**Kick-off memo: battery crop-spraying drone, 16 L**

Our dealers sell to spraying contractors, who treat small, steep or wet fields that a tractor can't enter. They want a rotor-lifted drone that one operator can run all day from a pickup. We plan for 500 a year.

**Work**
- Carry 16 L (16 kg) of liquid and spray it out within 6 minutes.
- Cover a swath of at least 4 m from 2 m above the crop.
- Fly 9 minutes on a charge, starting with a full tank.
- Run at 44.4 V, since the contractors' chargers are made for 12-cell packs. Hovering with a full tank may draw 5.1 kW, which their generators can keep up with.
- Full thrust must be at least 1.7 times the take-off weight, for gusts and slopes.

**Handling**
- No more than 25 kg with batteries and an empty tank, so that two people can lift it.
- Packed, it must fit between a pickup's wheel arches and under the load cover: 1.25 m wide, 1.25 m long and 0.6 m high. Packing and setting up need no tools.
- One person refills it and changes the batteries within 3 minutes.

**Conditions**
- Spray, dust, sun, fertiliser and pesticide, and a rinse at the end of each day. The central electronics must be sealed to IP65.
- It must survive an aborted flight that ends in a landing with a full tank, at three times its weight.

**Cost**
Parts and assembly should stay below 3,500 euros without batteries. Contractors break things, so parts that strike the ground or the crop should be cheap to replace. At this volume, think hard before paying for large tools.

Processes and suppliers are open. Please come back with a layout, the load cases behind it, and an honest list of what still has to be tested.

# The design

**1. What has to be lifted, and what pushes back**

At the mass limit the drone takes off at 25 + 16 = 41 kg, or 402 N. Thrust must reach 1.7 × 402 = 683 N. I use three load cases:
- 150 N upward at any one rotor.
- A landing at 3 × 402 = 1,206 N, or 302 N on each of four legs.
- Spray and rinse water from every side.

**2. Six rotors of 762 mm**

Four rotors with the same disc area would be 933 mm across and stand 697 mm from the centre. Each would need 171 N, which bends its arm with 119 N·m at the centre. With six, it is 114 N at 814 mm, or 93 N·m, and the blades pack shorter. Eight would add two motors, controllers and joints to the cost. Neighbouring rotors stand 814 mm apart, which leaves 52 mm between tips.

Each motor drives its propeller directly. Hovering at 41 kg takes 67 N a rotor, about 2.5 N·m against 2.6 rated, so close that the motor's heat must be tested. At 44.4 V a rotor gives 128 N, so six give 768 N. Freshly charged packs allow 148 N at the motor's peak of 5.5 N·m; hence the 150 N case. Two 6901 bearings carry the 12 mm shaft.

The blades swing on 12 mm bushes. I estimate their pull at 2.4 kN at top speed. That is a mean pressure of 2,400 / (12 × 8) = 25 MPa in the eye, with a local peak that I put at about 54. Spin tests must show that the nylon bears this for its life. Hub and strap hold the bush at both ends, so its bolt isn't bent.

**3. Arms that pack flat**

Folding the arms down fails: a side rotor is 578 mm beyond its fold, and the arms stand only 342 mm above the ground. So they fold level, about upright pivots. The diagonal arms fold 500 mm from the centre, outside their legs, and lie back along themselves. The side arms fold at 236 mm and shut the front ones in against rubber bumpers. Sprung clips hold the side and rear arms.

A straight side arm bends its joint with 150 N × 0.578 m = 87 N·m. A latch would put that on one small hook and leave play. Instead, a tongue on the inner half lies against the outer half, and one M50 × 2 sleeve is screwed over both. It holds the tongue by four turns, and a 5° cone takes up the play. Both halves and the sleeve are glass-filled nylon.

**4. Arm tubes: carbon, for the power**

Tubes of extruded 6061 would be cheaper, but would weigh 2 kg. Carbon saves about 0.8 kg of that. The 25 kg limit might spare it (24.8 by estimate, without the motor switch), though the 5.1 kW can't (see 12). The tubes are 40 mm across, with walls of 2 mm inside the fold and 1.5 mm outside. Thin layers of glass, inside and out, must keep the carbon off the leads and the aluminium clamps; they aren't in the model yet. At the cross bolts' holes the stress is about 50 MPa in the net section and a multiple of that at the edges, which the tubes must still be shown to bear.

**5. A centre frame without a large tool**

A moulded hub would need a costly tool. Two 3 mm aluminium plates, 50 mm apart, hold two slit clamp rings on each arm. On a side arm these stand 52 mm apart, so the outer one takes 150 × 0.728 / 0.052 = 2.1 kN. Tabs on the rings stand in slots of the plates. A stop post and a retaining screw set each arm's place.

**6. Batteries in the tank's back**

Two 11 Ah packs hold 22 × 44.4 = 977 Wh. Using 80 % at 5.1 kW gives 9.2 minutes. Full throttle takes 6 × 58 = 348 A; two packs halve that to 174 A. A 180 A plug allows this only if they share evenly, which has to be measured; otherwise it must be larger.

Packs under the canopy would mean opening the sealed bay at every stop. They slide into a bay in the tank's top from behind, while the filler is at the front. This also helps to balance the drone: 16 kg of liquid lies ahead of the centre and 5 kg of packs 82 mm behind it.

**7. Liquid and spray**

The tank is HDPE with 3 mm walls and a conical sump at its lowest point. The pump and flow meter hang in a recess behind it. Two manifolds feed a 6 mm hose to each arm, and a nozzle hangs under each rotor, in its wash. A polyurethane stalk gives way when it strikes the crop.

**8. Heat and water kept apart**

Six controllers in the sealed bay would heat it with about 150 W, at 3 % loss. Each sits under its own motor instead, on a finned cover in the wash. Two power leads and a signal lead run inside each arm, with slack at the fold. In the centre, a seal grips both shells' edges, rubber rings close round the arms and slit plugs close inside them. A membrane vent lets the bay breathe.

**9. Legs that carry the tank**

Two bent hoops of 19 mm tube clamp to the diagonal arms. Two crossbars join them and carry the tank, so the frame plates need no fittings for it. A landing bends a hoop's knee with 302 N × 103 mm = 31 N·m, or 92 MPa.

**10. How it is made at 500 a year**

- *Laser-cut aluminium:* plates, clamps and straps; the battery tray is also folded.
- *Thermoformed ASA, 1.8 mm:* both shells. They need 3° of draft, and their holes are cut in a jig.
- *Rotational moulding:* the tank, with its threaded inserts moulded in. The tool is cheap for its size.
- *Injection moulding:* hinges, sleeves, blades, clips and leg fittings, at 1,000 or more of each a year. Hinge and sleeve threads are cut on the lathe afterwards.
- *Die casting:* motor bases and controller covers, 3,000 each; 2° of draft on most walls.
- *Turning:* bells, shafts, bushes, stalk roots and mast post.
- *Powder printing:* two aerial covers, too few for a mould.
- *Sawn to length:* crossbars and the motors' clamp caps from extrusions, and the arm tubes from rolled carbon tube, which is then drilled. The hoops are bent from aluminium tube.
- *Milling and routing:* blade hubs from flat bar, and the access plate from phenolic laminate.
- *Bought:* motor windings and magnets, controllers, pump, nozzles, avionics, plugs and most seals.

**11. Order of assembly and service**

1. Fit main fuses, distribution board with its arm fuses, posts and clamps to the lower plate, then the upper plate.
2. Build each arm on the bench with its motor, controller and leads.
3. Push the arms in against their stops, tighten the clamps and plug them in.
4. Fit the lower shell, seals, manifolds and stalks.
5. Join hoops, crossbars and tank, and clamp the legs to the arms.
6. Fit access plate, avionics and canopy.
7. Fit balanced propellers, then the batteries.

With the canopy and access plate off, an arm comes out after its plug, hose, retaining screw and two clamp bolts are undone; a diagonal arm must also be freed from its leg. The aerial leads have loops, so the canopy can be laid aside.

**12. Check against the brief**

- *16 L, 16 kg:* to be tested by filling.
- *Sprayed out in 6 minutes:* to be tested. Six 110-015 tips pass about 3.5 L/min at 3 bar; 2.7 is needed.
- *4 m swath:* to be tested. The outer nozzles are 1.63 m apart, before their fans spread.
- *9 minutes:* 9.2 worked out at 5.1 kW, but only about 8.8 at the 41 kg limit, both with nothing sprayed. For 9 even then, take-off mass must stay below about 40.3 kg; to be flown.
- *44.4 V:* met; 12 cells × 3.7 V, two packs in parallel.
- *5.1 kW:* likely missed, though narrowly. It should hold up to 390 N, a take-off mass of 39.8 kg. With aluminium arm tubes the drone would take off at about 40.7 kg. Carbon saves 0.8 and the arm fuses add 0.1, which leaves 40.7 − 0.8 + 0.1 = 40.0 kg and about 5.14 kW. At least 0.2 kg must still come out, plus whatever the motor switch will weigh; where is to be worked out. Then it has to be weighed and tested.
- *Thrust of 1.7 times the weight:* 768 / 402 = 1.9 worked out, even at the mass limit; to be tested on a stand.
- *25 kg:* to be weighed. The parts add up to about 23.2 kg, and leads and hoses to about 0.8, which makes 24.
- *Packed size:* met, at about 1,100 × 1,085 × 505 mm against 1,250 × 1,250 × 600.
- *No tools:* not shown. Sleeves and clips are drawn to work by hand; whether a sleeve tightened that way stays free of play, and opens when dirty, is to be tested.
- *3-minute turnaround:* to be tested.
- *IP65, chemicals and sun:* to be tested.
- *Landing at three times the weight:* not shown. The knee's 92 MPa is well below the yield of 6061-T6, about 240, but two legs landing first would double it. That case and the crossbars at their bolt holes have to be worked out, and the nylon fittings tested.
- *3,500 euros:* not costed. Formed shells and the laser-cut frame serve it; the carbon tubes don't, and their price is still to be worked out, as is whether the moulds and casting dies pay at 500 a year.
- *Cheap replacement of parts that strike the ground or crop:* not costed. Blades, stalks and hoops unbolt singly.

These are the weak spots, and all stay open:
- The nylon folds give: I expect a side rotor to rise about 13 mm at full thrust. Their strength and creep under 87 N·m, warm and wet, have to be worked out and tested; if they fail, the halves must be metal.
- With the main fuses alone, a chafed lead in an arm could catch fire or open both of them in the air. Each arm therefore has its own 60 A fuse on the distribution board, just above the motor's peak of 58 A. It has to be proven that this fuse breaks a short on two full packs before the main fuses open, and landing on five rotors has to be flown.
- Each 125 A main fuse carries 174 A for seconds, so its delay must be proven.
- The battery plugs are the only isolators. They lie inside the ring of rotors, where only software then keeps the blades still. Safe access is therefore missed: before release a switch must be added that blocks all six motors without that software and is worked from beyond the blades' reach. Nothing on the drone lies that far out, so it has to be worked out how the switch is operated from there and how it acts on the controllers, and it has to be proven that it can't open in flight.

The model lacks the motor switch and the arm tubes' glass layers.

design.py (build123d, millimetres) builds the pieces and their assembly, and ends with product, the parts list, where each made piece names the folder of its shop programs. Its other words: bodies: what moves as one, the first standing still; joins: how the copies of a body hold; joints: a tree, each at 0 in the pose drawn; stops: copies that meet at the end of a range; followers: pushed along until they touch; cables: drawn only; order: each copy with the way it comes from, and how far; show: about six seconds of the product at work; limbs: a latch, tab or flap that bends as part of its piece; carries: the load of its use; yearly: how many are made in a year; spec: the ratings, loads, sizes and flows of such a product; drives: what moves each axis; tools: tool points with their payload; balances: it walks, flies, swims or balances. Part 1 of 4:

FILE: design.py
"""Six-rotor crop sprayer, 16 L class: folding arms, slung tank, a nozzle under each rotor."""

import functools
import math

from build123d import *


# ---- Layout. Heights count from the plane of the arms; the filler faces -y; arm 1 points to +x.
ARM_Z = 342
ROTOR_R = 814
ARMS = range(6)
SIDE_ARMS, DIAGONAL_ARMS, REAR_ARMS, FRONT_ARMS, RIGHT_ARMS = (0, 3), (1, 2, 4, 5), (1, 2), (4, 5), (0, 1, 5)
FOLD_WAYS = (-1, -1, 1, 1, -1, 1)  # 1 is anticlockwise: the front arms fold rearward, the others forward
BLADE_ANGLES = (-45, 90, -65, 155, 46, 82)  # rotors 1, 3, 5 turn clockwise from above
TUBE_D, TUBE_WALL, INNER_WALL = 40, 1.5, 2  # the inner tubes bear the root clamps
TUBE_R = TUBE_D / 2
CLEAR = {3: 3.4, 4: 4.5, 5: 5.5, 6: 6.6, 8: 8.4}  # clearance holes by thread
CLINCH_HOLE = {3: 4.2, 4: 5.4}  # self-clinching nuts and standoffs
PITCH = {3: 0.5, 4: 0.7, 5: 0.8, 6: 1, 8: 1.25}

# ---- Stations along an arm, from the centre: (side arm, diagonal arm)
TUBE_START = (76, 148)
CLAMPS_AT = ((86, 138), (160, 236))
SHELL_AT = (166, 270)
FOLD_AT = (236, 500)
LEG_AT = 310
STOW_AT = {1: 372, 2: 372, 4: 618, 5: 618}  # collars of the stowage clips, by arm
HOSE_CLIPS_AT = ((420, 665), (410, 665))

# ---- Centre frame
PLATE_T, PLATE_GAP, ACCESS_T = 3.04, 50, 2.5
PLATE_IN, PLATE_OUT = PLATE_GAP / 2, PLATE_GAP / 2 + PLATE_T
PLATE_CORNERS = [(66, -221), (78, -238), (150, -197), (150, 197), (70, 244)]
PLATE_ROUND = 8
HATCH_CORNERS = [(42, -122), (64, -100), (64, 100), (42, 122)]
ACCESS_CORNERS = [(63, -143), (80, -122), (80, 122), (63, 143)]
ACCESS_SLOTS, ACCESS_SLOT = [(x, y) for x in (-48, 48) for y in (0, 80)], (18, 40)
LIGHTENING = [(76, 50), (134, 50), (134, 150)]  # a window between two arms
NOSE_WINDOW_Y, NOSE_WINDOW = -176, (84, 50)
FUSES_AT, FUSE_HOLDER, FUSE_EAR, FUSE_SPAN, FUSE_WINDOW = [(-29, 186), (39, 186)], (24, 60, 20), 3, 34, (30, 62)
FUSE_SCREWS = [(x + side * FUSE_SPAN / 2, y) for x, y in FUSES_AT for side in (-1, 1)]
CLAMP_T, CLAMP_W, CLAMP_BOLT, CLAMP_BORE, CLAMP_LEAD, CLAMP_SLIT = 7.94, 60, 25, 40.2, 0.8, 2
CLAMP_TAB, TAB_PLAY = (14, 2.5), (0.8, 0.3)  # a tab stands in a slot of each plate; its play along the arm, and across it
POST_D, POST_SIDE, POST_SIDES = 5, 19, (1, 1, -1, 1, 1, -1)
BLOCK_T, BLOCK_DEPTH, BLOCK_SCREW, BLOCK_FACE, BLOCK_TAP = 7.94, 27, 22, 13, 8
SHELL_SCREW_Z = 8
SEAL_HOLE, SEAL_D, SEAL_BORE, SEAL_L, SEAL_OUT = 47, 47.8, 38.6, 18, 4  # the rubber is stretched on the tube and squeezed by the shells
LEAD_SEAL, LEAD_SEAL_AT, LEAD_SPREAD = (38.4, 10), 10, 1.5  # it closes an inner tube this far beyond the retaining screw
BOARD_CORNERS, BOARD_T, STANDOFF_L = [(20, -75), (46, -60), (46, 60), (20, 75)], 3.2, 8
BOARD_Z = STANDOFF_L - PLATE_OUT
BOARD_HOLES = [(x, y) for x in (-38, 38) for y in (-30, 30)]
TERMINALS, TERMINAL_W, LUG_L, LUG_LEVELS = [(-11, 59), (11, 59)], 16, 26, (9, 19)  # minus, plus; a lug for each pack
SMALL_SOCKETS, SIGNAL_SOCKET = [(-22, 36), (22, 36)], (-12, -22)  # power module, pump; flight controller
SOCKET_AT = (46, 75)  # where a motor socket's mouth lies along its arm
XT60_PITCH, XT60_SETBACK, XT60_HOLE, XT30_PITCH, XT30_HOLE = 7.2, 16.35, 2.7, 5, 1.8  # pins of XT60I and XT30
TERMINAL_PINS, TERMINAL_PITCH, TERMINAL_HOLE = 6, 2.54, 1.5  # M8 press-fit terminal, 36 pins
ARM_FUSES, ARM_FUSE = [(18, 10), (6, 10), (-6, 10), (-18, 10), (-8, -46), (8, -46)], (11, 32, 34)  # one for each arm, in the arms' order
ARM_FUSE_PITCH, ARM_FUSE_HOLE = (5, 21), 1.8  # two pins at each blade

# ---- Shells. A row: z, notch corner, cheek, shoulder, hip and tail (x, y each), radius at the notch, radius elsewhere
SHELL_WALL, SHELL_DRAFT, SKIRT_H, SEAM_GAP = 1.8, 3, 14, 1.5
SEAM_LIP, SEAM_REACH, SEAM_GRIP = 1.2, 3, 0.25  # the seal's lips grip both edges, and its web of 2 is squeezed between them
RIM = [(56, -238), (63, -275.4), (166, -215.9), (166, 215.9), (86.2, 262)]
RIM_ROUNDS = (12, 30)
DOME_ROWS = [
    (31, [(57, -234), (66, -264), (160, -209), (160, 209), (82, 253)], (11, 30)),
    (45, [(56, -227), (68, -247), (143, -201), (146, 184), (76, 226)], (11, 36)),
    (58, [(52, -212), (66, -224), (116, -189), (120, 140), (62, 182)], (11, 40)),
    (68, [(41, -194), (56, -200), (85, -173), (88, 88), (46, 130)], (10, 38)),
    (75, [(22, -168), (35, -171), (52, -150), (54, 20), (26, 62)], (10, 26)),
]
CROWN_Z = DOME_ROWS[-1][0]
TUB_DEPTH, TUB_ROUND = 42, 10
TUB_PROUD = 0.2  # the formed tub stays this much thicker where its fittings seat
SHELL_FIXINGS = [(166, -100, 0), (166, 100, 0), (0, 262, 90), (-166, 100, 180), (-166, -100, 180), (0, -238, 270)]  # x, y, facing
INLET_X, PUMP_SOCKET_X, BREATHER_X, REAR_PORT_Z, INLET_D, SMALL_PORT_D, PORT_PLAY = 34, 66, -66, -19, 24, 12, 0.5
BUMPER_D, BUMPER_H, BUMPER_FLOOR = 9.5, 6.4, 2
FIN_X, FIN_Y, FIN_WALL, FIN_BOND, AERIAL_D, AERIAL_L, AERIAL_TOP = 88, -128, 1.5, 0.2, 5, 30, 92
FIN_ROWS = [(52, 0, 52, 17), (70, 2, 42, 12.5), (86, 8, 25, 8), (98, 14, 11, 4.5), (102, 16, 5, 2)]  # z, sweep, half length, half width
MAST_Y, MAST_H, MAST_D, MAST_FOOT, MAST_STUD, MAST_BORE = -135, 22, 12, 22, 8, 4  # the bore passes an MMCX plug
DISC_D, DISC_T, ANTENNA_D, ANTENNA_H = 95, 3.04, 23, 63
BACKING_D, BACKING_T = 56, 1.9

# ---- Folding joint
PIVOT_Y, PIVOT_HOLE, KNUCKLE_R, KNUCKLE_END, KNUCKLE_CORE = 34.5, 5.1, 8, 25, 1.6
FOLD_ANGLES = (67, 165.7, 165.7, 67, 168, 168)  # side and rear arms end in a clip, front arms on a bumper
LEAF_T, LEAF_PITCH, LEAVES = 4.4, 4.5, 9  # the pivot's nut takes up the leaves' play
HINGE_R, TONGUE_BORE, HINGE_BORE, HINGE_DRAFT, HINGE_PLAY = 26, 20.3, 20.8, 0.6, 0.1
WEDGE_FROM, WEDGE_ANGLE = 26, 5
ROOT_L, ROOT_R, ROOT_SEAT, ROOT_BOLT = 56, 23.7, 10, 36
TONGUE_L, TIP_SEAT, TIP_BOLT, TIP_L, TIP_R = 46, 52, 100.5, 110, 23.7
LOCK_D, LOCK_PITCH, LOCK_TO, LOCK_STOCK, LOCK_EASE = 50, 2, 76, 0.1, 0.3  # one helix runs over tongue and outer half; the tongue's share is cut easier
SLEEVE_FROM, SLEEVE_L, SLEEVE_CONE, SLEEVE_MOUTH, SLEEVE_R, SLEEVE_RIBS, SLEEVE_TRAVEL = 28, 48, 4.5, 10, 28.9, 18, 21  # tight 3 mm short of the knuckle, to take up wear
BOND_GAP, BOLT_SEAT, BOLT_SPOT = 0.05, 22.2, 9
COLLAR_W, COLLAR_WALL, COLLAR_EAR_T, STOW_EAR, STOW_SCREW, STOW_DRAFT = 12, 3.2, 4, 4, 28.5, 1
STOW_PIVOT, STOW_STEM, STOW_RAIL, STOW_W, STOW_DROP = 34, 7, 3.5, 16, 66  # a clip hangs beside its tube, and is swung up level to take a folded arm
STOW_WALL, STOW_MOUTH, STOW_SKEW, STOW_SWING = 4.5, 34, 5, 90  # the jaw is longer than wide, since the tube lies askew in it
HOSE_D, MAIN_HOSE_D, HOSE_SIDE, LEG_CLIP_Z, LEG_HOSE = 6, 8, 24.5, -100, 15

# ---- Motor unit
MOTOR_D, DECK_Z, DECK_T, CAST_DRAFT = 88, 18, 3, 2
MOTOR_R = MOTOR_D / 2
NECK_FROM, NECK_TO, NECK_WALL, NECK_GAP, DUCT_R = -94, -52, 3, 0.5, 17.5
NECK_SCREWS = [(x, y) for x in (-84, -62) for y in (-27, 27)]
NECK_W, NECK_FLANGE, CAP_FLANGE, CAP_L = 64, 5, 7, 41.5
LOCATOR_X, LOCATOR_BOSS, LOCATOR_TOP, LOCATOR_HOLE = -73, 9, 25.5, 4.1  # a screw through the tube's crown sets the motor upright
TOWER_D, TOWER_FROM, TOWER_TO, TOWER_LIP = 30, 12.5, 39.5, 20
BEARING_ID, BEARING_OD, BEARING_W, BEARINGS_Z = 12, 24, 6, (17, 32)  # 6901
BEARING_SEAT = BEARING_OD - 0.01  # K7
CIRCLIP_D, CIRCLIP_W = 25.2, 1.3  # DIN 472 groove
STATOR_D, STATOR_Z, STATOR_H, STATOR_SLOTS, STATOR_SCREW_R = 81, 21, 18, 36, 21
STATOR_SCREWS = [(STATOR_SCREW_R, a) for a in (60, 180, 300)]
PHASE_R, PHASE_SLOT, PHASE_D, PHASE_END, PHASE_PLUG, PHASE_PLUG_AT = 22, (12, 26), 3.5, 27, (12, 22, 8), (10, -20)  # the slot passes the MR60 plug
RING_ID, RING_Z, MAGNETS, AIR_GAP = 85.4, 19.5, 40, 0.4
BELL_SPIGOT = RING_ID - 0.06  # room for the retaining compound
BELL_TOP, BELL_FLANGE, BELL_T, BELL_BOSS_D, BELL_BOSS_Z, BELL_NOSE_D = 46.5, 1.5, 4, 40, 40, 15
BELL_VENTS, BELL_VENT_D = 8, 11  # two of them take the blade bolts' heads
SHAFT_HEAD_D, SHAFT_HEAD_H, SHAFT_PRESS, SHAFT_TAP = 14, 2.5, 0.03, 10
SHAFT_FOOT = BEARINGS_Z[0] + 0.3  # short, so that its screw clamps both inner rings and their spacer against the bell
RETAINER_D, RETAINER_T = 15, 1.2  # DIN 9021 M5
COVER_DEPTH, COVER_WALL, COVER_CUP_R, COVER_ROUND, COVER_BOSS_R, COVER_BOSS_D, COVER_TAP = 22, 1.6, 36, 5, 35.5, 7, 12
ESC_D, ESC_H, ESC_PLATE, GAP_PAD = 62, 13, 1.5, 0.8  # the pad is 1 thick before it is squeezed
COVER_FLOOR = NECK_GAP - ESC_H - GAP_PAD
COVER_SCREWS = [(COVER_BOSS_R, a) for a in (0, 120, 240)]
COOLING_FIN, FIN_DRAFT, COOLING_FINS = 1.3, 1.5, [a for a in range(0, 360, 15) if abs(a - 180) > 15 and a % 120]
DRAIN_D, DRAIN_R, DRAIN_ANGLES = 2.5, 32, (52.5, 307.5)

# ---- Propeller, 30 inch; a blade row: distance from its pivot, chord, leading edge, pitch angle, thickness
# A rotor lifts 65 N at 2,900 rpm and 2.4 N m, 128 N at 4,100 rpm on 44.4 V, and 148 N at 4,400 rpm and 5.5 N m on charged packs
HUB_PIVOT, HUB_END_R, HUB_R, HUB_FLOOR, HUB_BLOCK, STRAP_T, STRAP_WIDTH, STRAP_SCREW, STRAP_TAP = 35, 12, 19, 4.5, (31, 18), 3.04, 20, 11, 8
HUB_SCREWS = [(x, y) for x in (-7, 7) for y in (-13.5, 13.5)]
BLADE_ROOT_R, BLADE_ROOT_T, BLADE_HOLE, BLADE_EDGE, WASHER_T = 19, 8, 12.2, 1, 1  # the eye bears 23 MPa in hover, 54 at top speed
BLADE_BOSS_R, BLADE_DISC_T = 9, 6  # the root is a disc, with a thicker boss round the eye
BUSH_D, BUSH_BORE, SPIGOT_D, SPIGOT_L, SPIGOT_PLAY = 12, 5.2, 8, 2.5, 0.03  # hub and strap share the blade's pull of 2.4 kN
BLADE_WASHER, BLADE_SPRING = (12.2, 18, 0.5), (12.3, 18, 0.6)  # the wave washer is 1.5 high when free
FORK_GAP = BLADE_ROOT_T + 2 * BLADE_WASHER[2] + BLADE_SPRING[2]
BLADE_Z = BELL_TOP + HUB_FLOOR + FORK_GAP - BLADE_WASHER[2] - BLADE_ROOT_T / 2
BLADE_ROWS = [(6, 30, 15, 0, 5.7), (20, 30, 15, 0, 5.7), (34, 33, 16, 6, 5.6), (52, 45, 19, 15.5, 5), (77, 61, 23, 19, 4.5), (111, 65, 24, 17, 4.2), (152, 62, 23, 13, 3.8),
              (197, 56, 21, 10.5, 3.3), (242, 48, 18, 9.5, 2.8), (283, 40, 15, 8, 2.4), (314, 32, 12, 7.5, 2), (333, 24, 7, 7, 1.8), (346, 10, -2, 6.5, 1.5)]
BLADE_CAMBER, BLADE_CONE = 0.04, 1.5
BLADE_SWING = (112.6, 113.3)  # backward and forward, until the root meets the hub

# ---- Spray stalk; z counts from the cover's underside
STALK_FLANGE_D, STALK_FLANGE_T, STALK_ROOT_D, STALK_ROOT_L, STALK_SCREW_Y = 31, 3, 18, 32, 12
STALK_D, STALK_BORE, STALK_SEAT, STALK_INLET, STALK_L = 14, 9, 20, 12, 84
STALK_FLAT, STALK_SPOT, STALK_TAP = 8, 12.7, 7  # the hose fitting's gasket seats on the flat
NOZZLE_Z, NOZZLE_L, NOZZLE_THREAD, EXTENSION_L = -92, 46, 16, 35

# ---- Landing gear
LEG_D, LEG_WALL, LEG_BEND = 19.05, 1.5, 40
LEG_R = LEG_D / 2
LEG_X, LEG_Y = LEG_AT * math.cos(math.radians(60)), LEG_AT * math.sin(math.radians(60))
LEG_TOP, LEG_BOLT_Z, KNEE_Z, FOOT_X = -20, -37, -181, 258
FOOT_Z = LEG_R - ARM_Z
CROSSBAR_Z, CROSSBAR_BOLT, CROSSBAR_END = -155, 27, 10  # bolt and end count from the upright
CROSSBAR_WALL = 2.1
FITTING_WALL, FITTING_GAP, FITTING_BOSS, FITTING_SEAT, FITTING_EAR = 3.5, 0.3, 10, 13.5, 4.3
SOCKET_L, SOCKET_DEPTH, SOCKET_EAR_Y = 34, 52, 29
TEE_BAND, TEE_L = 27, 42

# ---- Tank, 16 L
TANK_WALL, TANK_TOP, TANK_BELLY, TANK_LEDGE, TANK_ROUND, TANK_BLEND = 3, -54, -188, -141, 8, 6
TANK_PLAN = [(30, -364), (122, -278), (186, -130), (186, 130), (124, 292)]
TANK_SECTION = [(140, TANK_BELLY), (200, -128), (200, -100), (100, 0)]
TANK_KEEL = [(-380, -106), (-296, TANK_LEDGE), (-244, TANK_LEDGE), (-190, TANK_BELLY), (40, TANK_BELLY), (244, TANK_LEDGE), (310, TANK_LEDGE)]
NOSE_W, NOSE_BACK, NOSE_TOP, SHOULDER_FALL = 106, -246, -27, [(-380, -72), (-216, TANK_TOP)]
FILLER_Y, FILLER_D, FILLER_TOP, FILLER_HOLE, FILLER_PITCH, FILLER_PILOT = -302, 76, -8, 62, 3, 68
SUMP_Y, SUMP_R, SUMP_FLAT, SUMP_Z, OUTLET_D, OUTLET_Z, OUTLET_HOLE, OUTLET_PILOT = -60, 72, 22, -230, 30, -252, 12, 18
BAY_W, BAY_FRONT, BAY_DECK, PUMP_BAY_W, PUMP_BAY_FRONT, BAY_DRAFT = 196, -30, -116, 148, 126, 3
SADDLE_X, SADDLE_H = 99, TANK_LEDGE - CROSSBAR_Z
TANK_BOLTS = [(x, y) for y in (-LEG_Y, LEG_Y) for x in (-SADDLE_X, SADDLE_X)]
INSERT_D, INSERT_L, INSERT_THREAD = {4: 10, 6: 13}, 11, 9.5
TRAY_W, TRAY_TO, TRAY_T, TRAY_BEND, FLANGE_H, FLANGE_ROUND, FLANGE_SPAN = 160, 232, 1.9, 2, 36, 6, (-8, 170)
TRAY_Z = BAY_DECK
TRAY_SCREWS = [(x, y) for x in (-62, 62) for y in (0, 104)]
PACK, PACK_ROUND, PACK_NOSE, PACK_Y, PACK_PLAY, PAD_T = (90, 200, 64), 3, 8, 82, 0.8, 3
HANDLE, HANDLE_BAR, HANDLE_ROUND = (80, 58, 16), 9, 10
STRAP_Z, STRAP_W, STRAP_Y, STRAP_SLOT, WEBBING = 32, 25, 154, (3, 27), 1.2
LIP_W, FLARE_L, FLARE_ANGLE, FLARE_SPAN = 10, 12, 20, (16, 58)
PUMP_X, PUMP_Y, PUMP_L, PUMP_DROP, PUMP_PORT, PUMP_STUB, PUMP_REACH, PUMP_THREAD = -12, 133, 123, 27, 105, 5.25, 38, 10
PUMP_SCREWS = [(PUMP_X + x, y) for x in (-32, 32) for y in (188, 212)]
METER_X, METER_Y, METER_DROP, METER_STUB = 54, 198, PUMP_DROP, 6.5
METER_SCREWS = [(METER_X, METER_Y + y) for y in (-12, 12)]

FOOT, HEAD = (Align.CENTER, Align.CENTER, Align.MIN), (Align.CENTER, Align.CENTER, Align.MAX)


def tan(degrees):
    return math.tan(math.radians(degrees))


def polar(radius, degrees, side=0):
    """A point at that radius and angle, moved to the left of the ray by side."""
    c, s = math.cos(math.radians(degrees)), math.sin(math.radians(degrees))
    return radius * c - side * s, radius * s + side * c


def of_arm(pair, arm):
    return pair[arm in DIAGONAL_ARMS]


def both_sides(half):
    return [*half, *[(-x, y) for x, y in reversed(half)]]


def figure(corners, plane=Plane.XY, radius=0):
    """A polygon on a plane; radius rounds its corners, one number for all or one for each."""
    radii = radius if isinstance(radius, list) else [radius] * len(corners)
    with BuildSketch() as sketch:
        Polygon(*corners, align=None)
        for corner, r in zip(corners, radii):
            if r:
                fillet(sketch.vertices().sort_by_distance((*corner, 0))[0], r)
    face = sketch.face()
    return plane * (face if face.normal_at().Z > 0 else -face)


def lathe(points):
    """Half a section about z, from (radius, z) corners."""
    return figure(points, Plane.XZ)


CLAMP_BOLTS = [polar(r, 60 * k, s) for k in ARMS for r in of_arm(CLAMPS_AT, k) for s in (-CLAMP_BOLT, CLAMP_BOLT)]
RETAINING_SCREWS = [polar(sum(of_arm(CLAMPS_AT, k)) / 2, 60 * k) for k in ARMS]
POSTS = [polar(of_arm(TUBE_START, k) - POST_D / 2, 60 * k, POST_SIDE * POST_SIDES[k]) for k in ARMS]
BLOCK_SCREWS = [(x - polar(BLOCK_SCREW, a)[0], y - polar(BLOCK_SCREW, a)[1]) for x, y, a in SHELL_FIXINGS]


def wall_plane(x, y, facing, z):
    """On the outside of the shells' drafted band at height z, looking outward."""
    lean = math.copysign(tan(SHELL_DRAFT), z)
    back = polar(lean * z, facing)
    return Plane((x - back[0], y - back[1], z), x_dir=(*polar(1, facing + 90), 0), z_dir=(*polar(1, facing), lean))


REAR_Y = RIM[-1][1]
REAR_PORTS = [(wall_plane(x, REAR_Y, 90, REAR_PORT_Z), d) for x, d in ((-INLET_X, INLET_D), (INLET_X, INLET_D), (PUMP_SOCKET_X, SMALL_PORT_D), (BREATHER_X, SMALL_PORT_D))]


# ---------------------------------------------------------------- shells
def sides(corners):
    """Each side of a plan as its outward normal and its middle."""
    points = [Vector(*p) for p in corners]
    return [(Vector((b - a).Y, -(b - a).X).normalized(), (a + b) / 2) for a, b in zip(points, points[1:] + points[:1])]


def drawn_in(corners, amounts):
    """The plan with each side moved inward by its own amount."""
    lines = [(n, n.dot(middle) - amount) for (n, middle), amount in zip(sides(corners), amounts)]
    return [((p * n.Y - q * m.Y) / m.cross(n).Z, (q * m.X - p * n.X) / m.cross(n).Z) for (m, p), (n, q) in zip(lines[-1:] + lines, lines)]


def plan_rounds(rounds, inset=0):
    """Corner radii of a shell's plan; the notch's corner is hollow, so it grows inward."""
    half = [rounds[0] + inset, rounds[0] - inset, *[rounds[1] - inset] * 3]
    return half + half[::-1]


def rim_at(z, wall=0):
    """A section of the drafted band on either side of the seam."""
    inset = abs(z) * tan(SHELL_DRAFT) + wall
    return figure(drawn_in(both_sides(RIM), [inset] * 10), Plane.XY.offset(z), plan_rounds(RIM_ROUNDS, inset))


def dome_sections(wall):
    """The dome's sections, each moved square to the surface by wall."""
    skirt = drawn_in(both_sides(RIM), [SKIRT_H * tan(SHELL_DRAFT)] * 10)
    rows = [(SKIRT_H, skirt, None), *[(z, both_sides(half), rounds) for z, half, rounds in DOME_ROWS]]
    sections = [rim_at(SKIRT_H, wall)]
    for k, (z, corners, rounds) in list(enumerate(rows))[1:]:
        low, high = rows[k - 1], rows[min(k + 1, len(rows) - 1)]
        runs = [n.dot(a - b) / (high[0] - low[0]) for (n, _), (_, a), (_, b) in zip(sides(corners), sides(low[1]), sides(high[1]))]
        drop = wall if z == CROWN_Z else wall * math.sin(math.atan(runs[2]))
        amounts = [wall * math.hypot(1, run) - drop * run for run in runs]
        sections.append(figure(drawn_in(corners, amounts), Plane.XY.offset(z - drop), plan_rounds(rounds, amounts[2])))
    return sections


@functools.cache
def canopy_body(wall=0, start=SEAM_GAP / 2):
    """The canopy as a solid; with wall, the room under it."""
    foot = start * tan(SHELL_DRAFT) + wall
    with BuildPart() as body:
        loft([figure(drawn_in(both_sides(RIM), [foot] * 10), Plane.XY.offset(start), plan_rounds(RIM_ROUNDS, foot)), rim_at(SKIRT_H, wall)], ruled=True)
        loft(dome_sections(wall))
    return body.part


@functools.cache
def tub_body(wall=0, start=-SEAM_GAP / 2):
    """The lower shell as a solid; with wall, the room in it."""
    brim = wall - start * tan(SHELL_DRAFT)
    with BuildPart() as body:
        extrude(figure(drawn_in(both_sides(RIM), [brim] * 10), Plane.XY.offset(start), plan_rounds(RIM_ROUNDS, brim)), wall - TUB_DEPTH - start, taper=SHELL_DRAFT)
        fillet(body.edges().group_by(Axis.Z)[0], TUB_ROUND - 1 - wall)
    return body.part


ARM_PORTS = [Plane((*polar(of_arm(SHELL_AT, k), 60 * k), 0), z_dir=(*polar(1, 60 * k), 0)) for k in ARMS]
CANOPY_FIXINGS, TUB_FIXINGS = ([wall_plane(*fixing, z) for fixing in SHELL_FIXINGS] for z in (SHELL_SCREW_Z, -SHELL_SCREW_Z))
AERIAL_HOLES = [(x, FIN_Y + FIN_ROWS[2][1]) for x in (-FIN_X, FIN_X)]


def make_canopy():
    with BuildPart() as canopy:
        add(canopy_body())
        add(canopy_body(SHELL_WALL, -5), mode=Mode.SUBTRACT)
        with Locations(*[port.location for port in ARM_PORTS]):
            Cylinder(SEAL_HOLE / 2, 2 * SEAL_L, mode=Mode.SUBTRACT)
        with Locations(*[fixing.location for fixing in CANOPY_FIXINGS]):
            Cylinder(CLEAR[3] / 2, 4 * SHELL_WALL, mode=Mode.SUBTRACT)
        with Locations((0, MAST_Y, CROWN_Z)):
            Cylinder(CLEAR[MAST_STUD] / 2, 4 * SHELL_WALL, mode=Mode.SUBTRACT)
        with Locations(*[(*p, CROWN_Z) for p in AERIAL_HOLES]):
            Cylinder(AERIAL_D / 2, 25, align=HEAD, mode=Mode.SUBTRACT)
    return canopy.part


def make_lower_shell():
    with BuildPart() as shell:
        add(tub_body())
        add(tub_body(SHELL_WALL, 5), mode=Mode.SUBTRACT)
        with Locations(*[port.location for port in ARM_PORTS]):
            Cylinder(SEAL_HOLE / 2, 2 * SEAL_L, mode=Mode.SUBTRACT)
        with Locations(*[fixing.location for fixing in TUB_FIXINGS]):
            Cylinder(CLEAR[3] / 2, 4 * SHELL_WALL, mode=Mode.SUBTRACT)
        for port, d in REAR_PORTS:
            with Locations(port.location):
                Cylinder((d + PORT_PLAY) / 2, 4 * SHELL_WALL, mode=Mode.SUBTRACT)
    return shell.part


def make_right_fin():
    """Hollow cover of a radio aerial, bonded on the canopy."""
    with BuildPart() as fin:
        for wall, rows, mode in ((0, FIN_ROWS, Mode.ADD), (FIN_WALL, FIN_ROWS[:-1], Mode.SUBTRACT)):
            for z, sweep_back, length, width in rows:
                with BuildSketch(Plane.XY.offset(z)), Locations((FIN_X, FIN_Y + sweep_back)):
                    Ellipse(length - 1.6 * wall, width - 1.1 * wall, rotation=90)
            loft(mode=mode)
        add(Pos(0, 0, FIN_BOND) * canopy_body(), mode=Mode.SUBTRACT)
    return fin.part


def make_left_fin():
    with BuildPart() as fin:
        add(mirror(make_right_fin(), Plane.YZ, mode=Mode.PRIVATE))
    return fin.part


MAST_STUDS = (14, 10)  # lengths below the foot and above the post


def make_mast_post():
    r, stud, (below, above) = MAST_D / 2, MAST_STUD / 2, MAST_STUDS
    with BuildPart() as post:
        revolve(lathe([(MAST_BORE / 2, -below), (stud - 0.8, -below), (stud, 0.8 - below), (stud, 0), (MAST_FOOT / 2, 0), (MAST_FOOT / 2, 1.5), (r, 4), (r, MAST_H), (stud, MAST_H),
                       (stud, MAST_H + above - 0.8), (stud - 0.8, MAST_H + above), (MAST_BORE / 2, MAST_H + above)]))
    return post.part


def make_ground_plane():
    with BuildPart() as disc:
        Cylinder(DISC_D / 2, DISC_T, align=FOOT)
        Hole(CLEAR[MAST_STUD] / 2)
    return disc.part


def make_mast_backing():
    """Spreads a knock on the mast over the canopy's crown."""
    with BuildPart() as disc:
        Cylinder(BACKING_D / 2, BACKING_T, align=FOOT)
        Hole(CLEAR[MAST_STUD] / 2)
    return disc.part


# ---------------------------------------------------------------- centre frame
LOWER_CLINCHES = [(CLINCH_HOLE[4], CLAMP_BOLTS), (CLINCH_HOLE[3], BOARD_HOLES + FUSE_SCREWS)]
UPPER_CLINCHES = [(CLINCH_HOLE[3], RETAINING_SCREWS)]


def frame_plate(holes, windows):
    with BuildSketch() as plate:
        add(figure(both_sides(PLATE_CORNERS), radius=PLATE_ROUND))
        for d, places in [(CLEAR[3], POSTS + BLOCK_SCREWS), *holes]:
            with Locations(*places):
                Circle(d / 2, mode=Mode.SUBTRACT)
        with Locations(*[Location(polar(r, 60 * k), 60 * k) for k in ARMS for r in of_arm(CLAMPS_AT, k)]):
            Rectangle(CLAMP_T + TAB_PLAY[0], CLAMP_TAB[0] + TAB_PLAY[1], mode=Mode.SUBTRACT)
        for across, along in windows:
            add(figure([(across * x, along * y) for x, y in LIGHTENING], radius=PLATE_ROUND - 2), mode=Mode.SUBTRACT)
    return plate.sketch


def make_lower_plate():
    with BuildPart() as plate:
        extrude(frame_plate(LOWER_CLINCHES, [(1, 1), (-1, 1), (-1, -1), (1, -1)]), PLATE_T)
        with BuildSketch(), Locations((0, NOSE_WINDOW_Y)):
            RectangleRounded(*NOSE_WINDOW, PLATE_ROUND)
        extrude(amount=PLATE_T, mode=Mode.SUBTRACT)
    return plate.part


def make_upper_plate():
    with BuildPart() as plate:
        extrude(frame_plate([(CLEAR[4], CLAMP_BOLTS), *UPPER_CLINCHES], [(-1, 1), (-1, -1), (1, -1)]), PLATE_T)
        with BuildSketch():
            add(figure(both_sides(HATCH_CORNERS), radius=PLATE_ROUND))
            with Locations(*FUSES_AT):
                RectangleRounded(*FUSE_WINDOW, PLATE_ROUND)
        extrude(amount=PLATE_T, mode=Mode.SUBTRACT)
    return plate.part


def make_access_plate():
    with BuildPart() as plate:
        with BuildSketch():
            add(figure(both_sides(ACCESS_CORNERS), radius=PLATE_ROUND))
            with Locations(*ACCESS_SLOTS):
                RectangleRounded(*ACCESS_SLOT, 5, mode=Mode.SUBTRACT)
            with Locations(*POSTS):
                Circle(CLEAR[3] / 2, mode=Mode.SUBTRACT)
        extrude(amount=ACCESS_T)
    return plate.part


def make_root_clamp():
    """A slit ring; the tube runs along z. One bolt holds it between the plates, the other draws the slit shut."""
    with BuildPart() as clamp:
        with BuildSketch():
            RectangleRounded(CLAMP_W, PLATE_GAP, 1)
            RectangleRounded(CLAMP_TAB[0], PLATE_GAP + 2 * CLAMP_TAB[1], 1)
            Rectangle(CLAMP_W, CLAMP_SLIT, align=(Align.MIN, Align.CENTER), mode=Mode.SUBTRACT)
        extrude(amount=CLAMP_T)
        with Locations((0, 0, CLAMP_T)):
            CounterSinkHole(CLAMP_BORE / 2, CLAMP_BORE / 2 + CLAMP_LEAD, counter_sink_angle=90)
        with Locations(*[(x, 0, CLAMP_T / 2) for x in (-CLAMP_BOLT, CLAMP_BOLT)]):
            Cylinder(CLEAR[4] / 2, 2 * PLATE_GAP, rotation=(90, 0, 0), mode=Mode.SUBTRACT)
    return clamp.part


def block_holes():
    """Tapped holes of an edge block: (mouth, way in). The shells' outside is on x = 0, and y is upright."""
    lean, mid = tan(SHELL_DRAFT), BLOCK_T / 2
    shell = [Plane((-SHELL_SCREW_Z * lean, s * SHELL_SCREW_Z, mid), z_dir=(1, s * lean, 0)).offset(-SHELL_WALL) for s in (-1, 1)]
    return [(p.origin, -p.z_dir) for p in shell] + [(Vector(-BLOCK_SCREW, s * PLATE_IN, mid), Vector(0, -s, 0)) for s in (-1, 1)]


def make_edge_block():
    """Spaces the plates at their rim, and takes one screw of each shell."""
    face = -SHELL_WALL / math.cos(math.radians(SHELL_DRAFT))
    upper = [(face - BLOCK_FACE * tan(SHELL_DRAFT), BLOCK_FACE), (-14, BLOCK_FACE + 2), (-17, PLATE_IN), (-BLOCK_DEPTH, PLATE_IN), (-BLOCK_DEPTH, 11), (-18, 5)]
    with BuildPart() as block:
        extrude(figure([(face, 0), *upper, *[(x, -y) for x, y in reversed(upper)]], radius=[0, *[0.8, 3, 0.8, 0.8, 3, 3], *[3, 3, 0.8, 0.8, 3, 0.8]]), BLOCK_T)
        with Locations(*[Plane(mouth, z_dir=way).location for mouth, way in block_holes()]):
            Cylinder(3 / 2, 2 * (BLOCK_TAP + 2), mode=Mode.SUBTRACT)
    return block.part


def make_distribution_board():
    with BuildPart() as board:
        extrude(figure(both_sides(BOARD_CORNERS)), BOARD_T)
        with Locations(*BOARD_HOLES):
            Hole(3.2 / 2)
        with Locations(*[polar(of_arm(SOCKET_AT, k) - XT60_SETBACK, 60 * k, side * XT60_PITCH / 2) for k in ARMS for side in (-1, 1)]):
            Hole(XT60_HOLE / 2)
        with BuildSketch():
            for k in ARMS:
                with Locations(polar(of_arm(SOCKET_AT, k) - XT60_SETBACK + 3.65, 60 * k)):
                    SlotOverall(2, 1, rotation=60 * k + 90)  # signal pin
        extrude(amount=BOARD_T, mode=Mode.SUBTRACT)
        with Locations(*SMALL_SOCKETS), GridLocations(XT30_PITCH, 1, 2, 1):
            Hole(XT30_HOLE / 2)
        with Locations(*ARM_FUSES), GridLocations(*ARM_FUSE_PITCH, 2, 2):
            Hole(ARM_FUSE_HOLE / 2)
        with Locations(*TERMINALS), GridLocations(TERMINAL_PITCH, TERMINAL_PITCH, TERMINAL_PINS, TERMINAL_PINS):
            Hole(TERMINAL_HOLE / 2)
    return board.part


def make_arm_seal():
    with BuildPart() as seal:
        Cylinder(SEAL_D / 2, SEAL_L, align=FOOT)
        Hole(SEAL_BORE / 2)
    return seal.part


# ---------------------------------------------------------------- arms
def inner_tube_sizes(kind):
    """Wall, length, retaining hole (place, size) and cross bolt of a side (0) or diagonal (1) inner tube."""
    return INNER_WALL, FOLD_AT[kind] - ROOT_SEAT - TUBE_START[kind], (sum(CLAMPS_AT[kind]) / 2 - TUBE_START[kind], CLEAR[3]), FOLD_AT[kind] - ROOT_BOLT - TUBE_START[kind]


def outer_tube_sizes(kind):
    to_rotor = ROTOR_R - FOLD_AT[kind] - TIP_SEAT
    return TUBE_WALL, to_rotor + NECK_TO, (to_rotor + LOCATOR_X, LOCATOR_HOLE), TIP_BOLT - TIP_SEAT


def arm_tube(wall, length, retained, bolt):
    with BuildPart() as tube:
        with BuildSketch(Plane.YZ):
            Circle(TUBE_R)
            Circle(TUBE_R - wall, mode=Mode.SUBTRACT)
        extrude(amount=length)
        with Locations((bolt, 0, 0)):
            Cylinder(CLEAR[4] / 2, 2 * TUBE_D, mode=Mode.SUBTRACT)
        with Locations((retained[0], 0, 0)):
            Cylinder(retained[1] / 2, TUBE_D, align=FOOT, mode=Mode.SUBTRACT)
    return tube.part


def make_short_inner_tube():
    return arm_tube(*inner_tube_sizes(0))


def make_long_inner_tube():
    return arm_tube(*inner_tube_sizes(1))


def make_long_outer_tube():
    return arm_tube(*outer_tube_sizes(0))


def make_short_outer_tube():
    return arm_tube(*outer_tube_sizes(1))


def drafted(size, length):
    """A hinge's size after it has tapered over that length; a negative length widens it."""
    return size - length * tan(HINGE_DRAFT)


def wedge(x):
    """The radius of the cone that tongue and outer half make together."""
    return drafted(HINGE_R, WEDGE_FROM) - (x - WEDGE_FROM) * tan(WEDGE_ANGLE)


LOCK_FROM = WEDGE_FROM + (wedge(WEDGE_FROM) - LOCK_D / 2) / tan(WEDGE_ANGLE)  # the cone runs down to the thread's crest
LEAF_LEVELS = [(k - LEAVES // 2) * LEAF_PITCH for k in range(LEAVES)]


def knuckle(corners, levels):
    """Leaves round the pivot, thickest on the mould's parting at x = 0."""
    with BuildSketch() as outline:
        with Locations((0, PIVOT_Y)):
            Circle(KNUCKLE_R)
        add(figure(corners))
    half, reach = LEAF_T / 2, 32
    with BuildPart() as leaves:
        extrude(outline.sketch, HINGE_R, both=True)
        wedges = [figure([(-reach, z - drafted(half, reach)), (0, z - half), (reach, z - drafted(half, reach)), (reach, z + drafted(half, reach)), (0, z + half), (-reach, z + drafted(half, reach))], Plane.XZ) for z in levels]
        extrude(wedges, 2 * PIVOT_Y, both=True, mode=Mode.INTERSECT)
    return leaves.part


def on_knuckle(degrees):
    x, y = polar(KNUCKLE_R, degrees)
    return x, PIVOT_Y + y


ROOT_BORE = [(-ROOT_L, drafted(TUBE_R + BOND_GAP, ROOT_SEAT - ROOT_L)), (-ROOT_SEAT, TUBE_R + BOND_GAP), (-ROOT_SEAT, TUBE_R - 1), (1 - ROOT_SEAT, TUBE_R - 1), (2 - ROOT_SEAT, TONGUE_BORE), (TONGUE_L, drafted(TONGUE_BORE, 2 - ROOT_SEAT - TONGUE_L))]
TIP_BORE = [(0, drafted(HINGE_BORE, -TONGUE_L)), (TONGUE_L, HINGE_BORE), (TIP_SEAT - 2.5, TUBE_R - TUBE_WALL), (TIP_SEAT, TUBE_R - TUBE_WALL), (TIP_SEAT, TUBE_R + BOND_GAP), (TIP_L, drafted(TUBE_R + BOND_GAP, TIP_SEAT - TIP_L))]


def about_x(points):
    """A section that is closed along the x axis."""
    return figure([(points[0][0], 0), *points, (points[-1][0], 0)])


def bolt_flats(bolt, end):
    """Flats for a cross bolt's head and nut; they run out at the socket's mouth."""
    start = bolt - math.copysign(BOLT_SPOT / 2, end)
    return [figure([(start, side * drafted(BOLT_SEAT, -BOLT_SPOT / 2)), (end, side * drafted(BOLT_SEAT, abs(end - bolt))), (end, side * 30), (start, side * 30)], Plane.XZ) for side in (1, -1)]


def lock_seat(end, stock):
    """The cone and the thread's crest, up to that end; with stock for the lathe they are moulded as one taper."""
    return [(WEDGE_FROM, wedge(WEDGE_FROM)), *([] if stock else [(LOCK_FROM, LOCK_D / 2)]), (end, LOCK_D / 2 + stock)]


@functools.cache
def hinge_root_blank(stock=0):
    with BuildPart() as root:
        revolve(about_x([(-ROOT_L, ROOT_R), (-ROOT_SEAT, drafted(ROOT_R, ROOT_SEAT - ROOT_L)), (-3, drafted(HINGE_R, 3)), (0, HINGE_R), *lock_seat(TONGUE_L, stock)]), Axis.X)
        extrude(figure([(0, -HINGE_PLAY), (50, drafted(-HINGE_PLAY, 50)), (50, 50), (0, 50)]), 50, both=True, mode=Mode.SUBTRACT)  # leaves the tongue
        add(knuckle([(0, PIVOT_Y), on_knuckle(125), (-30, 19), (-30, 10), (0, 10)], LEAF_LEVELS[0::2]))
        extrude(bolt_flats(-ROOT_BOLT, -ROOT_L), HINGE_R, both=True, mode=Mode.SUBTRACT)
        revolve(about_x(ROOT_BORE), Axis.X, mode=Mode.SUBTRACT)
        with Locations(Plane((0, KNUCKLE_CORE, 0), z_dir=(1, 0, 0)).location):
            Cone(TONGUE_BORE, drafted(TONGUE_BORE, 2 - ROOT_SEAT), ROOT_SEAT - 2, align=HEAD, mode=Mode.SUBTRACT)  # cores out the knuckle's foot
    return root.part


@functools.cache
def hinge_tip_blank(stock=0):
    with BuildPart() as tip:
        revolve(about_x([(HINGE_PLAY, HINGE_R), *lock_seat(LOCK_TO, stock), (LOCK_TO + 1, TIP_R), (TIP_L, drafted(TIP_R, TIP_L - LOCK_TO))]), Axis.X)
        end = TONGUE_L + 2 * HINGE_PLAY
        extrude(figure([(-1, drafted(HINGE_PLAY, -1)), (end, drafted(HINGE_PLAY, end)), (end, -50), (-1, -50)]), 50, both=True, mode=Mode.SUBTRACT)  # room for the tongue
        add(knuckle([(HINGE_PLAY, 10), (KNUCKLE_END, 10), (KNUCKLE_END, HINGE_R), on_knuckle(55), (HINGE_PLAY, PIVOT_Y)], LEAF_LEVELS[1::2]))
        extrude(bolt_flats(TIP_BOLT, TIP_L), HINGE_R, both=True, mode=Mode.SUBTRACT)
        revolve(about_x(TIP_BORE), Axis.X, mode=Mode.SUBTRACT)
    return tip.part


def hinge_half(blank, bolt):
    with BuildPart() as half:
        add(blank)
        with Locations((0, PIVOT_Y)):
            Hole(PIVOT_HOLE / 2)
        with Locations((bolt, 0)):
            Hole(CLEAR[4] / 2)
    return half.part


def make_hinge_root():
    return hinge_half(hinge_root_blank(), -ROOT_BOLT)


def make_hinge_tip():
    return hinge_half(hinge_tip_blank(), TIP_BOLT)


def lock_sleeve(thread):
    """Its thread grips both tongue and outer half, and its tapered mouth wedges them together; thread: the bore's radius at both ends of the thread."""
    deep, throat = SLEEVE_MOUTH, drafted(wedge(SLEEVE_FROM + SLEEVE_CONE), SLEEVE_MOUTH - SLEEVE_CONE)
    with BuildPart() as sleeve:
        revolve(lathe([(0, 0), (SLEEVE_R, 0), (SLEEVE_R - 1.1, 38), (SLEEVE_R - 1.6, SLEEVE_L), (0, SLEEVE_L)]))
        with PolarLocations(SLEEVE_R - 1, SLEEVE_RIBS):
            Cone(1.8, drafted(1.8, 34), 34, align=FOOT)
        revolve(lathe([(0, 0), (wedge(SLEEVE_FROM) + 0.6, 0), *[(wedge(SLEEVE_FROM + z), z) for z in (0.6, SLEEVE_CONE)], (throat, deep), (thread[0], deep), (thread[1], SLEEVE_L), (0, SLEEVE_L)]), mode=Mode.SUBTRACT)
    return sleeve.part


def make_lock_sleeve():
    return lock_sleeve((LOCK_D / 2, LOCK_D / 2))


def collar_outline(inset):
    """The ring with its pinch ears on top, and the two stops of the clip, which hangs toward -y."""
    with BuildSketch() as outline:
        Circle(TUBE_R + COLLAR_WALL - inset)
        with Locations((0, STOW_SCREW - 2)):
            RectangleRounded(2 * (STOW_EAR + 1 - inset), 13 - 2 * inset, 1.5)
        for reach, y in ((STOW_PIVOT - STOW_STEM, -STOW_STEM - COLLAR_WALL), (STOW_PIVOT + 11, STOW_STEM)):
            with Locations((0, y + inset)):
                Rectangle(reach - inset, COLLAR_WALL - 2 * inset, align=Align.MIN)
        Circle(TUBE_R - 0.4 + inset, mode=Mode.SUBTRACT)  # bored after moulding
        with Locations((0, STOW_SCREW)):
            Rectangle(2 + 2 * inset, 22, mode=Mode.SUBTRACT)
    return outline.face()


@functools.cache
def clip_collar_blank():
    half = COLLAR_W / 2
    with BuildPart() as collar:
        loft([Plane.XY.offset(z) * collar_outline(abs(z) * tan(STOW_DRAFT)) for z in (-half, 0, half)], ruled=True)
        with BuildSketch(), Locations((STOW_PIVOT, 0)):
            Circle(STOW_STEM + 1)
            Rectangle(STOW_PIVOT - TUBE_R - 0.5, 2 * (STOW_STEM + 1), align=(Align.MAX, Align.CENTER))
        extrude(amount=COLLAR_EAR_T / 2, both=True)
        with Locations((STOW_PIVOT, 0)):
            Hole(CLEAR[4] / 2)
    return collar.part


def make_clip_collar():
    """Pinched on an arm; a stowage clip swings on its ear."""
    with BuildPart() as collar:
        add(clip_collar_blank())
        Hole(TUBE_R)
        with Locations((0, STOW_SCREW, 0)):
            Cylinder(CLEAR[3] / 2, 20, rotation=(0, 90, 0), mode=Mode.SUBTRACT)
    return collar.part


def stowage_clip_outline(inset):
    jaw, mouth, half_skew, rail = -STOW_DROP, STOW_MOUTH / 2, STOW_SKEW / 2, STOW_STEM - STOW_RAIL / 2
    lips = jaw - half_skew - math.sqrt(TUBE_R ** 2 - mouth ** 2)
    with BuildSketch() as outline:
        Circle(STOW_STEM - 0.2 - inset)
        with Locations((0, STOW_STEM - 0.6 - inset)):
            Rectangle(2 * STOW_STEM, 1, align=(Align.CENTER, Align.MIN), mode=Mode.SUBTRACT)  # the gate is cut off this flat
        with Locations((-rail, -2), (rail, -2)):
            Rectangle(STOW_RAIL - 2 * inset, STOW_DROP - TUBE_R, align=(Align.CENTER, Align.MAX))
        with Locations((0, jaw)):
            SlotCenterToCenter(STOW_SKEW, TUBE_D + 2 * (STOW_WALL - inset), rotation=90)
        add(figure(drawn_in(both_sides([(mouth + 9, lips - 12), (mouth + 4.5, lips + 1)]), [inset] * 4)))
        with Locations((0, jaw)):
            SlotCenterToCenter(STOW_SKEW, TUBE_D + 0.2 + 2 * inset, rotation=90, mode=Mode.SUBTRACT)
        add(figure(both_sides([(mouth + 7 + inset, lips - 16), (mouth + inset, lips - 1), (mouth + inset, jaw)])), mode=Mode.SUBTRACT)  # lead-in
    return outline.face()


def make_stowage_clip():
    """A sprung jaw for a 40 mm tube, which goes in and out with about 30 N; it hangs from the origin toward -y."""
    with BuildPart() as clip:
        loft([stowage_clip_outline(0), Plane.XY.offset(STOW_W) * stowage_clip_outline(STOW_W * tan(STOW_DRAFT))], ruled=True)
        Cone(CLEAR[4] / 2, CLEAR[4] / 2 + 0.15, STOW_W, align=FOOT, mode=Mode.SUBTRACT)
    return clip.part


# ---------------------------------------------------------------- motor unit
@functools.cache
def motor_base_casting(stock=0):
    """The die casting; stock is what the mill takes off the tower."""
    lean, under, tower = tan(CAST_DRAFT), DECK_Z - DECK_T, TOWER_D / 2
    shell, rise = TUBE_R + NECK_WALL, TOWER_TO - DECK_Z
    with BuildPart() as neck:
        revolve(about_x([(NECK_FROM, shell), (NECK_TO, shell), (NECK_TO + 7, DUCT_R), (-30, DUCT_R)]), Axis.X)
        extrude(figure([(NECK_FROM, -40), (0, -40), (0, 40), (NECK_FROM, 40)], Plane.XY.offset(NECK_GAP)), 30, taper=CAST_DRAFT, mode=Mode.INTERSECT)
        extrude(figure([(NECK_FROM, -NECK_W / 2), (NECK_TO, -NECK_W / 2), (NECK_TO, NECK_W / 2), (NECK_FROM, NECK_W / 2)], Plane.XY.offset(NECK_GAP), 5), NECK_FLANGE, taper=CAST_DRAFT)
    with BuildPart() as base:
        revolve(lathe([(0, NECK_GAP), (MOTOR_R, NECK_GAP), (MOTOR_R - (DECK_Z - 2) * lean, DECK_Z - 1.5), (MOTOR_R - 2, DECK_Z), (tower + 4 * stock, DECK_Z), (tower + stock, TOWER_TO + stock), (0, TOWER_TO + stock)]))
        add(neck.part)
        with Locations((LOCATOR_X, 0, TUBE_R)):
            Cone(LOCATOR_BOSS / 2 + 0.3, LOCATOR_BOSS / 2, LOCATOR_TOP - TUBE_R, align=FOOT)
        room = MOTOR_R - 2.5
        revolve(figure([(0, 0), (room, 0), (room - under * tan(3), under), (tower + 0.6, under), (tower, TOWER_FROM), (0, TOWER_FROM)], Plane.XZ, [0, 0, 1.5, 1, 0, 0]), mode=Mode.SUBTRACT)
        revolve(about_x([(NECK_FROM - 1, TUBE_R), (NECK_TO, TUBE_R), (NECK_TO + 0.3, TUBE_R - TUBE_WALL), (NECK_TO + 5, DUCT_R - 3), (-30, DUCT_R - 3)]), Axis.X, mode=Mode.SUBTRACT)
        with Locations(*[(*polar(*p), NECK_GAP + ESC_PLATE) for p in COVER_SCREWS]):
            Cone(COVER_BOSS_D / 2 - 0.3, COVER_BOSS_D / 2 + 0.3, under - ESC_PLATE, align=FOOT)
    return base.part


def make_motor_base():
    top = BEARINGS_Z[1] + BEARING_W
    with BuildPart() as base:
        add(motor_base_casting())
        revolve(lathe([(0, TOWER_FROM), (BEARING_SEAT / 2 + 0.5, TOWER_FROM), (BEARING_SEAT / 2, TOWER_FROM + 0.5), (BEARING_SEAT / 2, top), (TOWER_LIP / 2, top), (TOWER_LIP / 2, TOWER_TO), (0, TOWER_TO)]), mode=Mode.SUBTRACT)
        with Locations((0, 0, BEARINGS_Z[0])):
            Cylinder(CIRCLIP_D / 2, CIRCLIP_W, align=HEAD, mode=Mode.SUBTRACT)
        with Locations(*[polar(*p) for p in STATOR_SCREWS]):
            Hole(CLEAR[3] / 2)
        with BuildSketch(), Locations((PHASE_R, 0)):
            RectangleRounded(*PHASE_SLOT, 5)
        extrude(amount=DECK_Z, mode=Mode.SUBTRACT)
        with Locations((LOCATOR_X, 0)):
            Cylinder(4 / 2, LOCATOR_TOP, align=FOOT, mode=Mode.SUBTRACT)
        with Locations(*NECK_SCREWS):
            Hole(CLEAR[4] / 2)
        with Locations(*[polar(*p) for p in COVER_SCREWS]):
            Cylinder(3 / 2, COVER_TAP, align=FOOT, mode=Mode.SUBTRACT)
    return base.part


def clamp_cap_section():
    with BuildSketch() as section:
        Circle(TUBE_R + 2.5)
        with Locations((0, -NECK_GAP - CAP_FLANGE / 2)):
            RectangleRounded(NECK_W, CAP_FLANGE, 1)
        Circle(TUBE_R, mode=Mode.SUBTRACT)
        with Locations((0, -NECK_GAP)):
            Rectangle(2 * NECK_W, TUBE_D, align=(Align.CENTER, Align.MIN), mode=Mode.SUBTRACT)
    return section.sketch


def make_clamp_cap():
    with BuildPart() as cap:
        extrude(Plane.YZ.offset(NECK_FROM) * clamp_cap_section(), CAP_L, dir=(1, 0, 0))
        with Locations(*NECK_SCREWS):
            Hole(4 / 2)
    return cap.part

@functools.cache
def controller_cover_casting():
    lean, under, rim, seat = tan(CAST_DRAFT), COVER_FLOOR - COVER_WALL, NECK_GAP - 2, STALK_FLANGE_D / 2
    with BuildPart() as duct:
        revolve(about_x([(NECK_TO, DUCT_R + 4), (NECK_TO + 7, DUCT_R), (-40, DUCT_R), (-30, -under - 1)]), Axis.X)
        extrude(figure([(NECK_TO + 0.2, -40), (0, -40), (0, 40), (NECK_TO + 0.2, 40)], Plane.XY.offset(NECK_GAP)), -30, taper=CAST_DRAFT, mode=Mode.INTERSECT)
    with BuildPart() as fins:
        tip, root = COOLING_FIN / 2, COOLING_FIN / 2 + COVER_DEPTH * tan(FIN_DRAFT)
        fin = extrude(figure(both_sides([(tip, -COVER_DEPTH), (root, rim + 1)]), Plane.YZ.offset(seat - 1)), MOTOR_R, dir=(1, 0, 0), mode=Mode.PRIVATE)
        with Locations(*[Rot(0, 0, angle) for angle in COOLING_FINS]):
            add(fin)
        revolve(figure([(0, 0), (0, -COVER_DEPTH), (MOTOR_R - 0.2 - COVER_DEPTH * lean, -COVER_DEPTH), (MOTOR_R - 0.2, 0)], Plane.XZ, [0, 0, COVER_ROUND, 0]), mode=Mode.INTERSECT)
    with BuildPart() as cover:
        revolve(figure([(0, NECK_GAP), (0, under), (COVER_CUP_R + under * lean, under), (COVER_CUP_R, rim), (MOTOR_R - 0.1, rim), (MOTOR_R, NECK_GAP)], Plane.XZ, [0, 0, COVER_WALL + 1, 1, 0, 0]))
        with Locations(*[(*polar(*p), -COVER_DEPTH) for p in COVER_SCREWS]):
            Cone(COVER_BOSS_D / 2 - 0.3, COVER_BOSS_D / 2 + 0.4, COVER_DEPTH - 1, align=FOOT)
        with Locations(*[(0, y, -COVER_DEPTH) for y in (-STALK_SCREW_Y, STALK_SCREW_Y)]):
            Cone(2.9, 3.2, COVER_DEPTH + under, align=FOOT)
        revolve(lathe([(seat - 2.2, under), (seat - 1.8, -COVER_DEPTH), (seat, -COVER_DEPTH), (seat + 0.4, under)]))  # the stalk's seat
        add([duct.part, fins.part])
        with Locations((MOTOR_R, 0, NECK_GAP)):
            Box(4, 14, NECK_GAP - rim, align=(Align.MAX, Align.CENTER, Align.MAX))  # the gate is sheared off this flat
        room = COVER_CUP_R - COVER_WALL
        revolve(figure([(0, NECK_GAP), (0, COVER_FLOOR), (room + COVER_FLOOR * lean, COVER_FLOOR), (room, NECK_GAP)], Plane.XZ, [0, 0, 1, 0]), mode=Mode.SUBTRACT)
        revolve(about_x([(NECK_TO - 1, DUCT_R + 2.3), (NECK_TO + 6.5, DUCT_R - 2), (-40, DUCT_R - 2), (-30, -COVER_FLOOR - 1)]), Axis.X, mode=Mode.SUBTRACT)
        with Locations(*[(*polar(*p), COVER_FLOOR - 0.5) for p in COVER_SCREWS]):
            Cone(COVER_BOSS_D / 2 + 0.1, COVER_BOSS_D / 2 - 0.4, NECK_GAP - COVER_FLOOR + 0.5, align=FOOT)
    return cover.part


def make_controller_cover():
    """The controller's finned heat sink, in the rotor's wash."""
    with BuildPart() as cover:
        add(controller_cover_casting())
        with Locations(*[polar(*p) for p in COVER_SCREWS]):
            Hole(CLEAR[3] / 2)
        with Locations(*[polar(DRAIN_R, angle) for angle in DRAIN_ANGLES]):
            Hole(DRAIN_D / 2)
        with Locations(*[(0, y, -COVER_DEPTH) for y in (-STALK_SCREW_Y, STALK_SCREW_Y)]):
            Cylinder(3 / 2, STALK_TAP, align=FOOT, mode=Mode.SUBTRACT)
    return cover.part


def make_bell():
    nose, spigot, under = BEARINGS_Z[1] + BEARING_W, BELL_SPIGOT / 2, BELL_TOP - BELL_T
    with BuildPart() as bell:
        revolve(lathe([(BEARING_ID / 2, nose), (BELL_NOSE_D / 2, nose), (BELL_NOSE_D / 2, BELL_BOSS_Z), (BELL_BOSS_D / 2, BELL_BOSS_Z), (BELL_BOSS_D / 2 + 2.5, under), (spigot - 0.4, under), (spigot, under + 0.4),
                       (spigot, BELL_TOP - BELL_FLANGE), (MOTOR_R, BELL_TOP - BELL_FLANGE), (MOTOR_R, BELL_TOP - 0.7), (MOTOR_R - 0.7, BELL_TOP), (BEARING_ID / 2, BELL_TOP)]))
        with PolarLocations(HUB_PIVOT, BELL_VENTS):
            Hole(BELL_VENT_D / 2)
        with Locations(*HUB_SCREWS):
            Hole(3 / 2)
    return bell.part


def make_motor_shaft():
    """Its head holds the bell down against the thrust, and centres the hub."""
    r, foot, seat, head = BEARING_ID / 2, SHAFT_FOOT, BEARINGS_Z[1] + BEARING_W, SHAFT_HEAD_D / 2 - 0.02
    with BuildPart() as shaft:
        revolve(lathe([(0, foot), (r - 0.4, foot), (r, foot + 0.4), (r, seat + 0.5), (r + SHAFT_PRESS / 2, seat + 1), (r + SHAFT_PRESS / 2, BELL_TOP), (head, BELL_TOP), (head, BELL_TOP + SHAFT_HEAD_H - 0.5), (head - 0.5, BELL_TOP + SHAFT_HEAD_H), (0, BELL_TOP + SHAFT_HEAD_H)]))
        with Locations((0, 0, foot)):
            Cylinder(5 / 2, SHAFT_TAP + 2, align=FOOT, mode=Mode.SUBTRACT)
    return shaft.part


SPACER_L = BEARINGS_Z[1] - BEARINGS_Z[0] - BEARING_W
OUTER_SPACER, INNER_SPACER = (BEARING_OD - 0.2, 21), (BELL_NOSE_D, BEARING_ID + 0.1)  # outside, bore


def spacer_ring(outside, bore):
    with BuildPart() as spacer:
        Cylinder(outside / 2, SPACER_L, align=FOOT)
        Hole(bore / 2)
    return spacer.part


def make_bearing_spacer():
    return spacer_ring(*OUTER_SPACER)


def make_shaft_spacer():
    return spacer_ring(*INNER_SPACER)


# ---------------------------------------------------------------- propeller
def hub_outline():
    slope = math.degrees(math.acos((HUB_R - HUB_END_R) / HUB_PIVOT))
    x, y = polar(HUB_END_R, slope)
    with BuildSketch() as outline:
        Circle(HUB_R)
        with Locations((-HUB_PIVOT, 0), (HUB_PIVOT, 0)):
            Circle(HUB_END_R)
        add(figure(both_sides([polar(HUB_R, -slope), (HUB_PIVOT + x, -y), (HUB_PIVOT + x, y), polar(HUB_R, slope)])))
    return outline.sketch


def make_blade_hub():
    with BuildPart() as hub:
        extrude(hub_outline(), HUB_FLOOR)
        with BuildSketch(Plane.XY.offset(HUB_FLOOR)):
            RectangleRounded(*HUB_BLOCK, 2)
        extrude(amount=FORK_GAP)
        Hole(SHAFT_HEAD_D / 2)
        with Locations(*HUB_SCREWS):
            Hole(CLEAR[3] / 2)
        with Locations((-HUB_PIVOT, 0, HUB_FLOOR), (HUB_PIVOT, 0, HUB_FLOOR)):
            CounterBoreHole(CLEAR[5] / 2, SPIGOT_D / 2, SPIGOT_L + 0.2)
        with Locations(*[(x, 0, HUB_FLOOR + FORK_GAP) for x in (-STRAP_SCREW, STRAP_SCREW)]):
            Hole(3 / 2, STRAP_TAP)
    return hub.part


def make_hub_strap():
    with BuildPart() as strap:
        with BuildSketch():
            SlotCenterToCenter(2 * HUB_PIVOT, STRAP_WIDTH)
            Circle(4, mode=Mode.SUBTRACT)
            for x, d in ((HUB_PIVOT, SPIGOT_D), (STRAP_SCREW, CLEAR[3])):
                with Locations((-x, 0), (x, 0)):
                    Circle(d / 2, mode=Mode.SUBTRACT)
        extrude(amount=STRAP_T)
    return strap.part
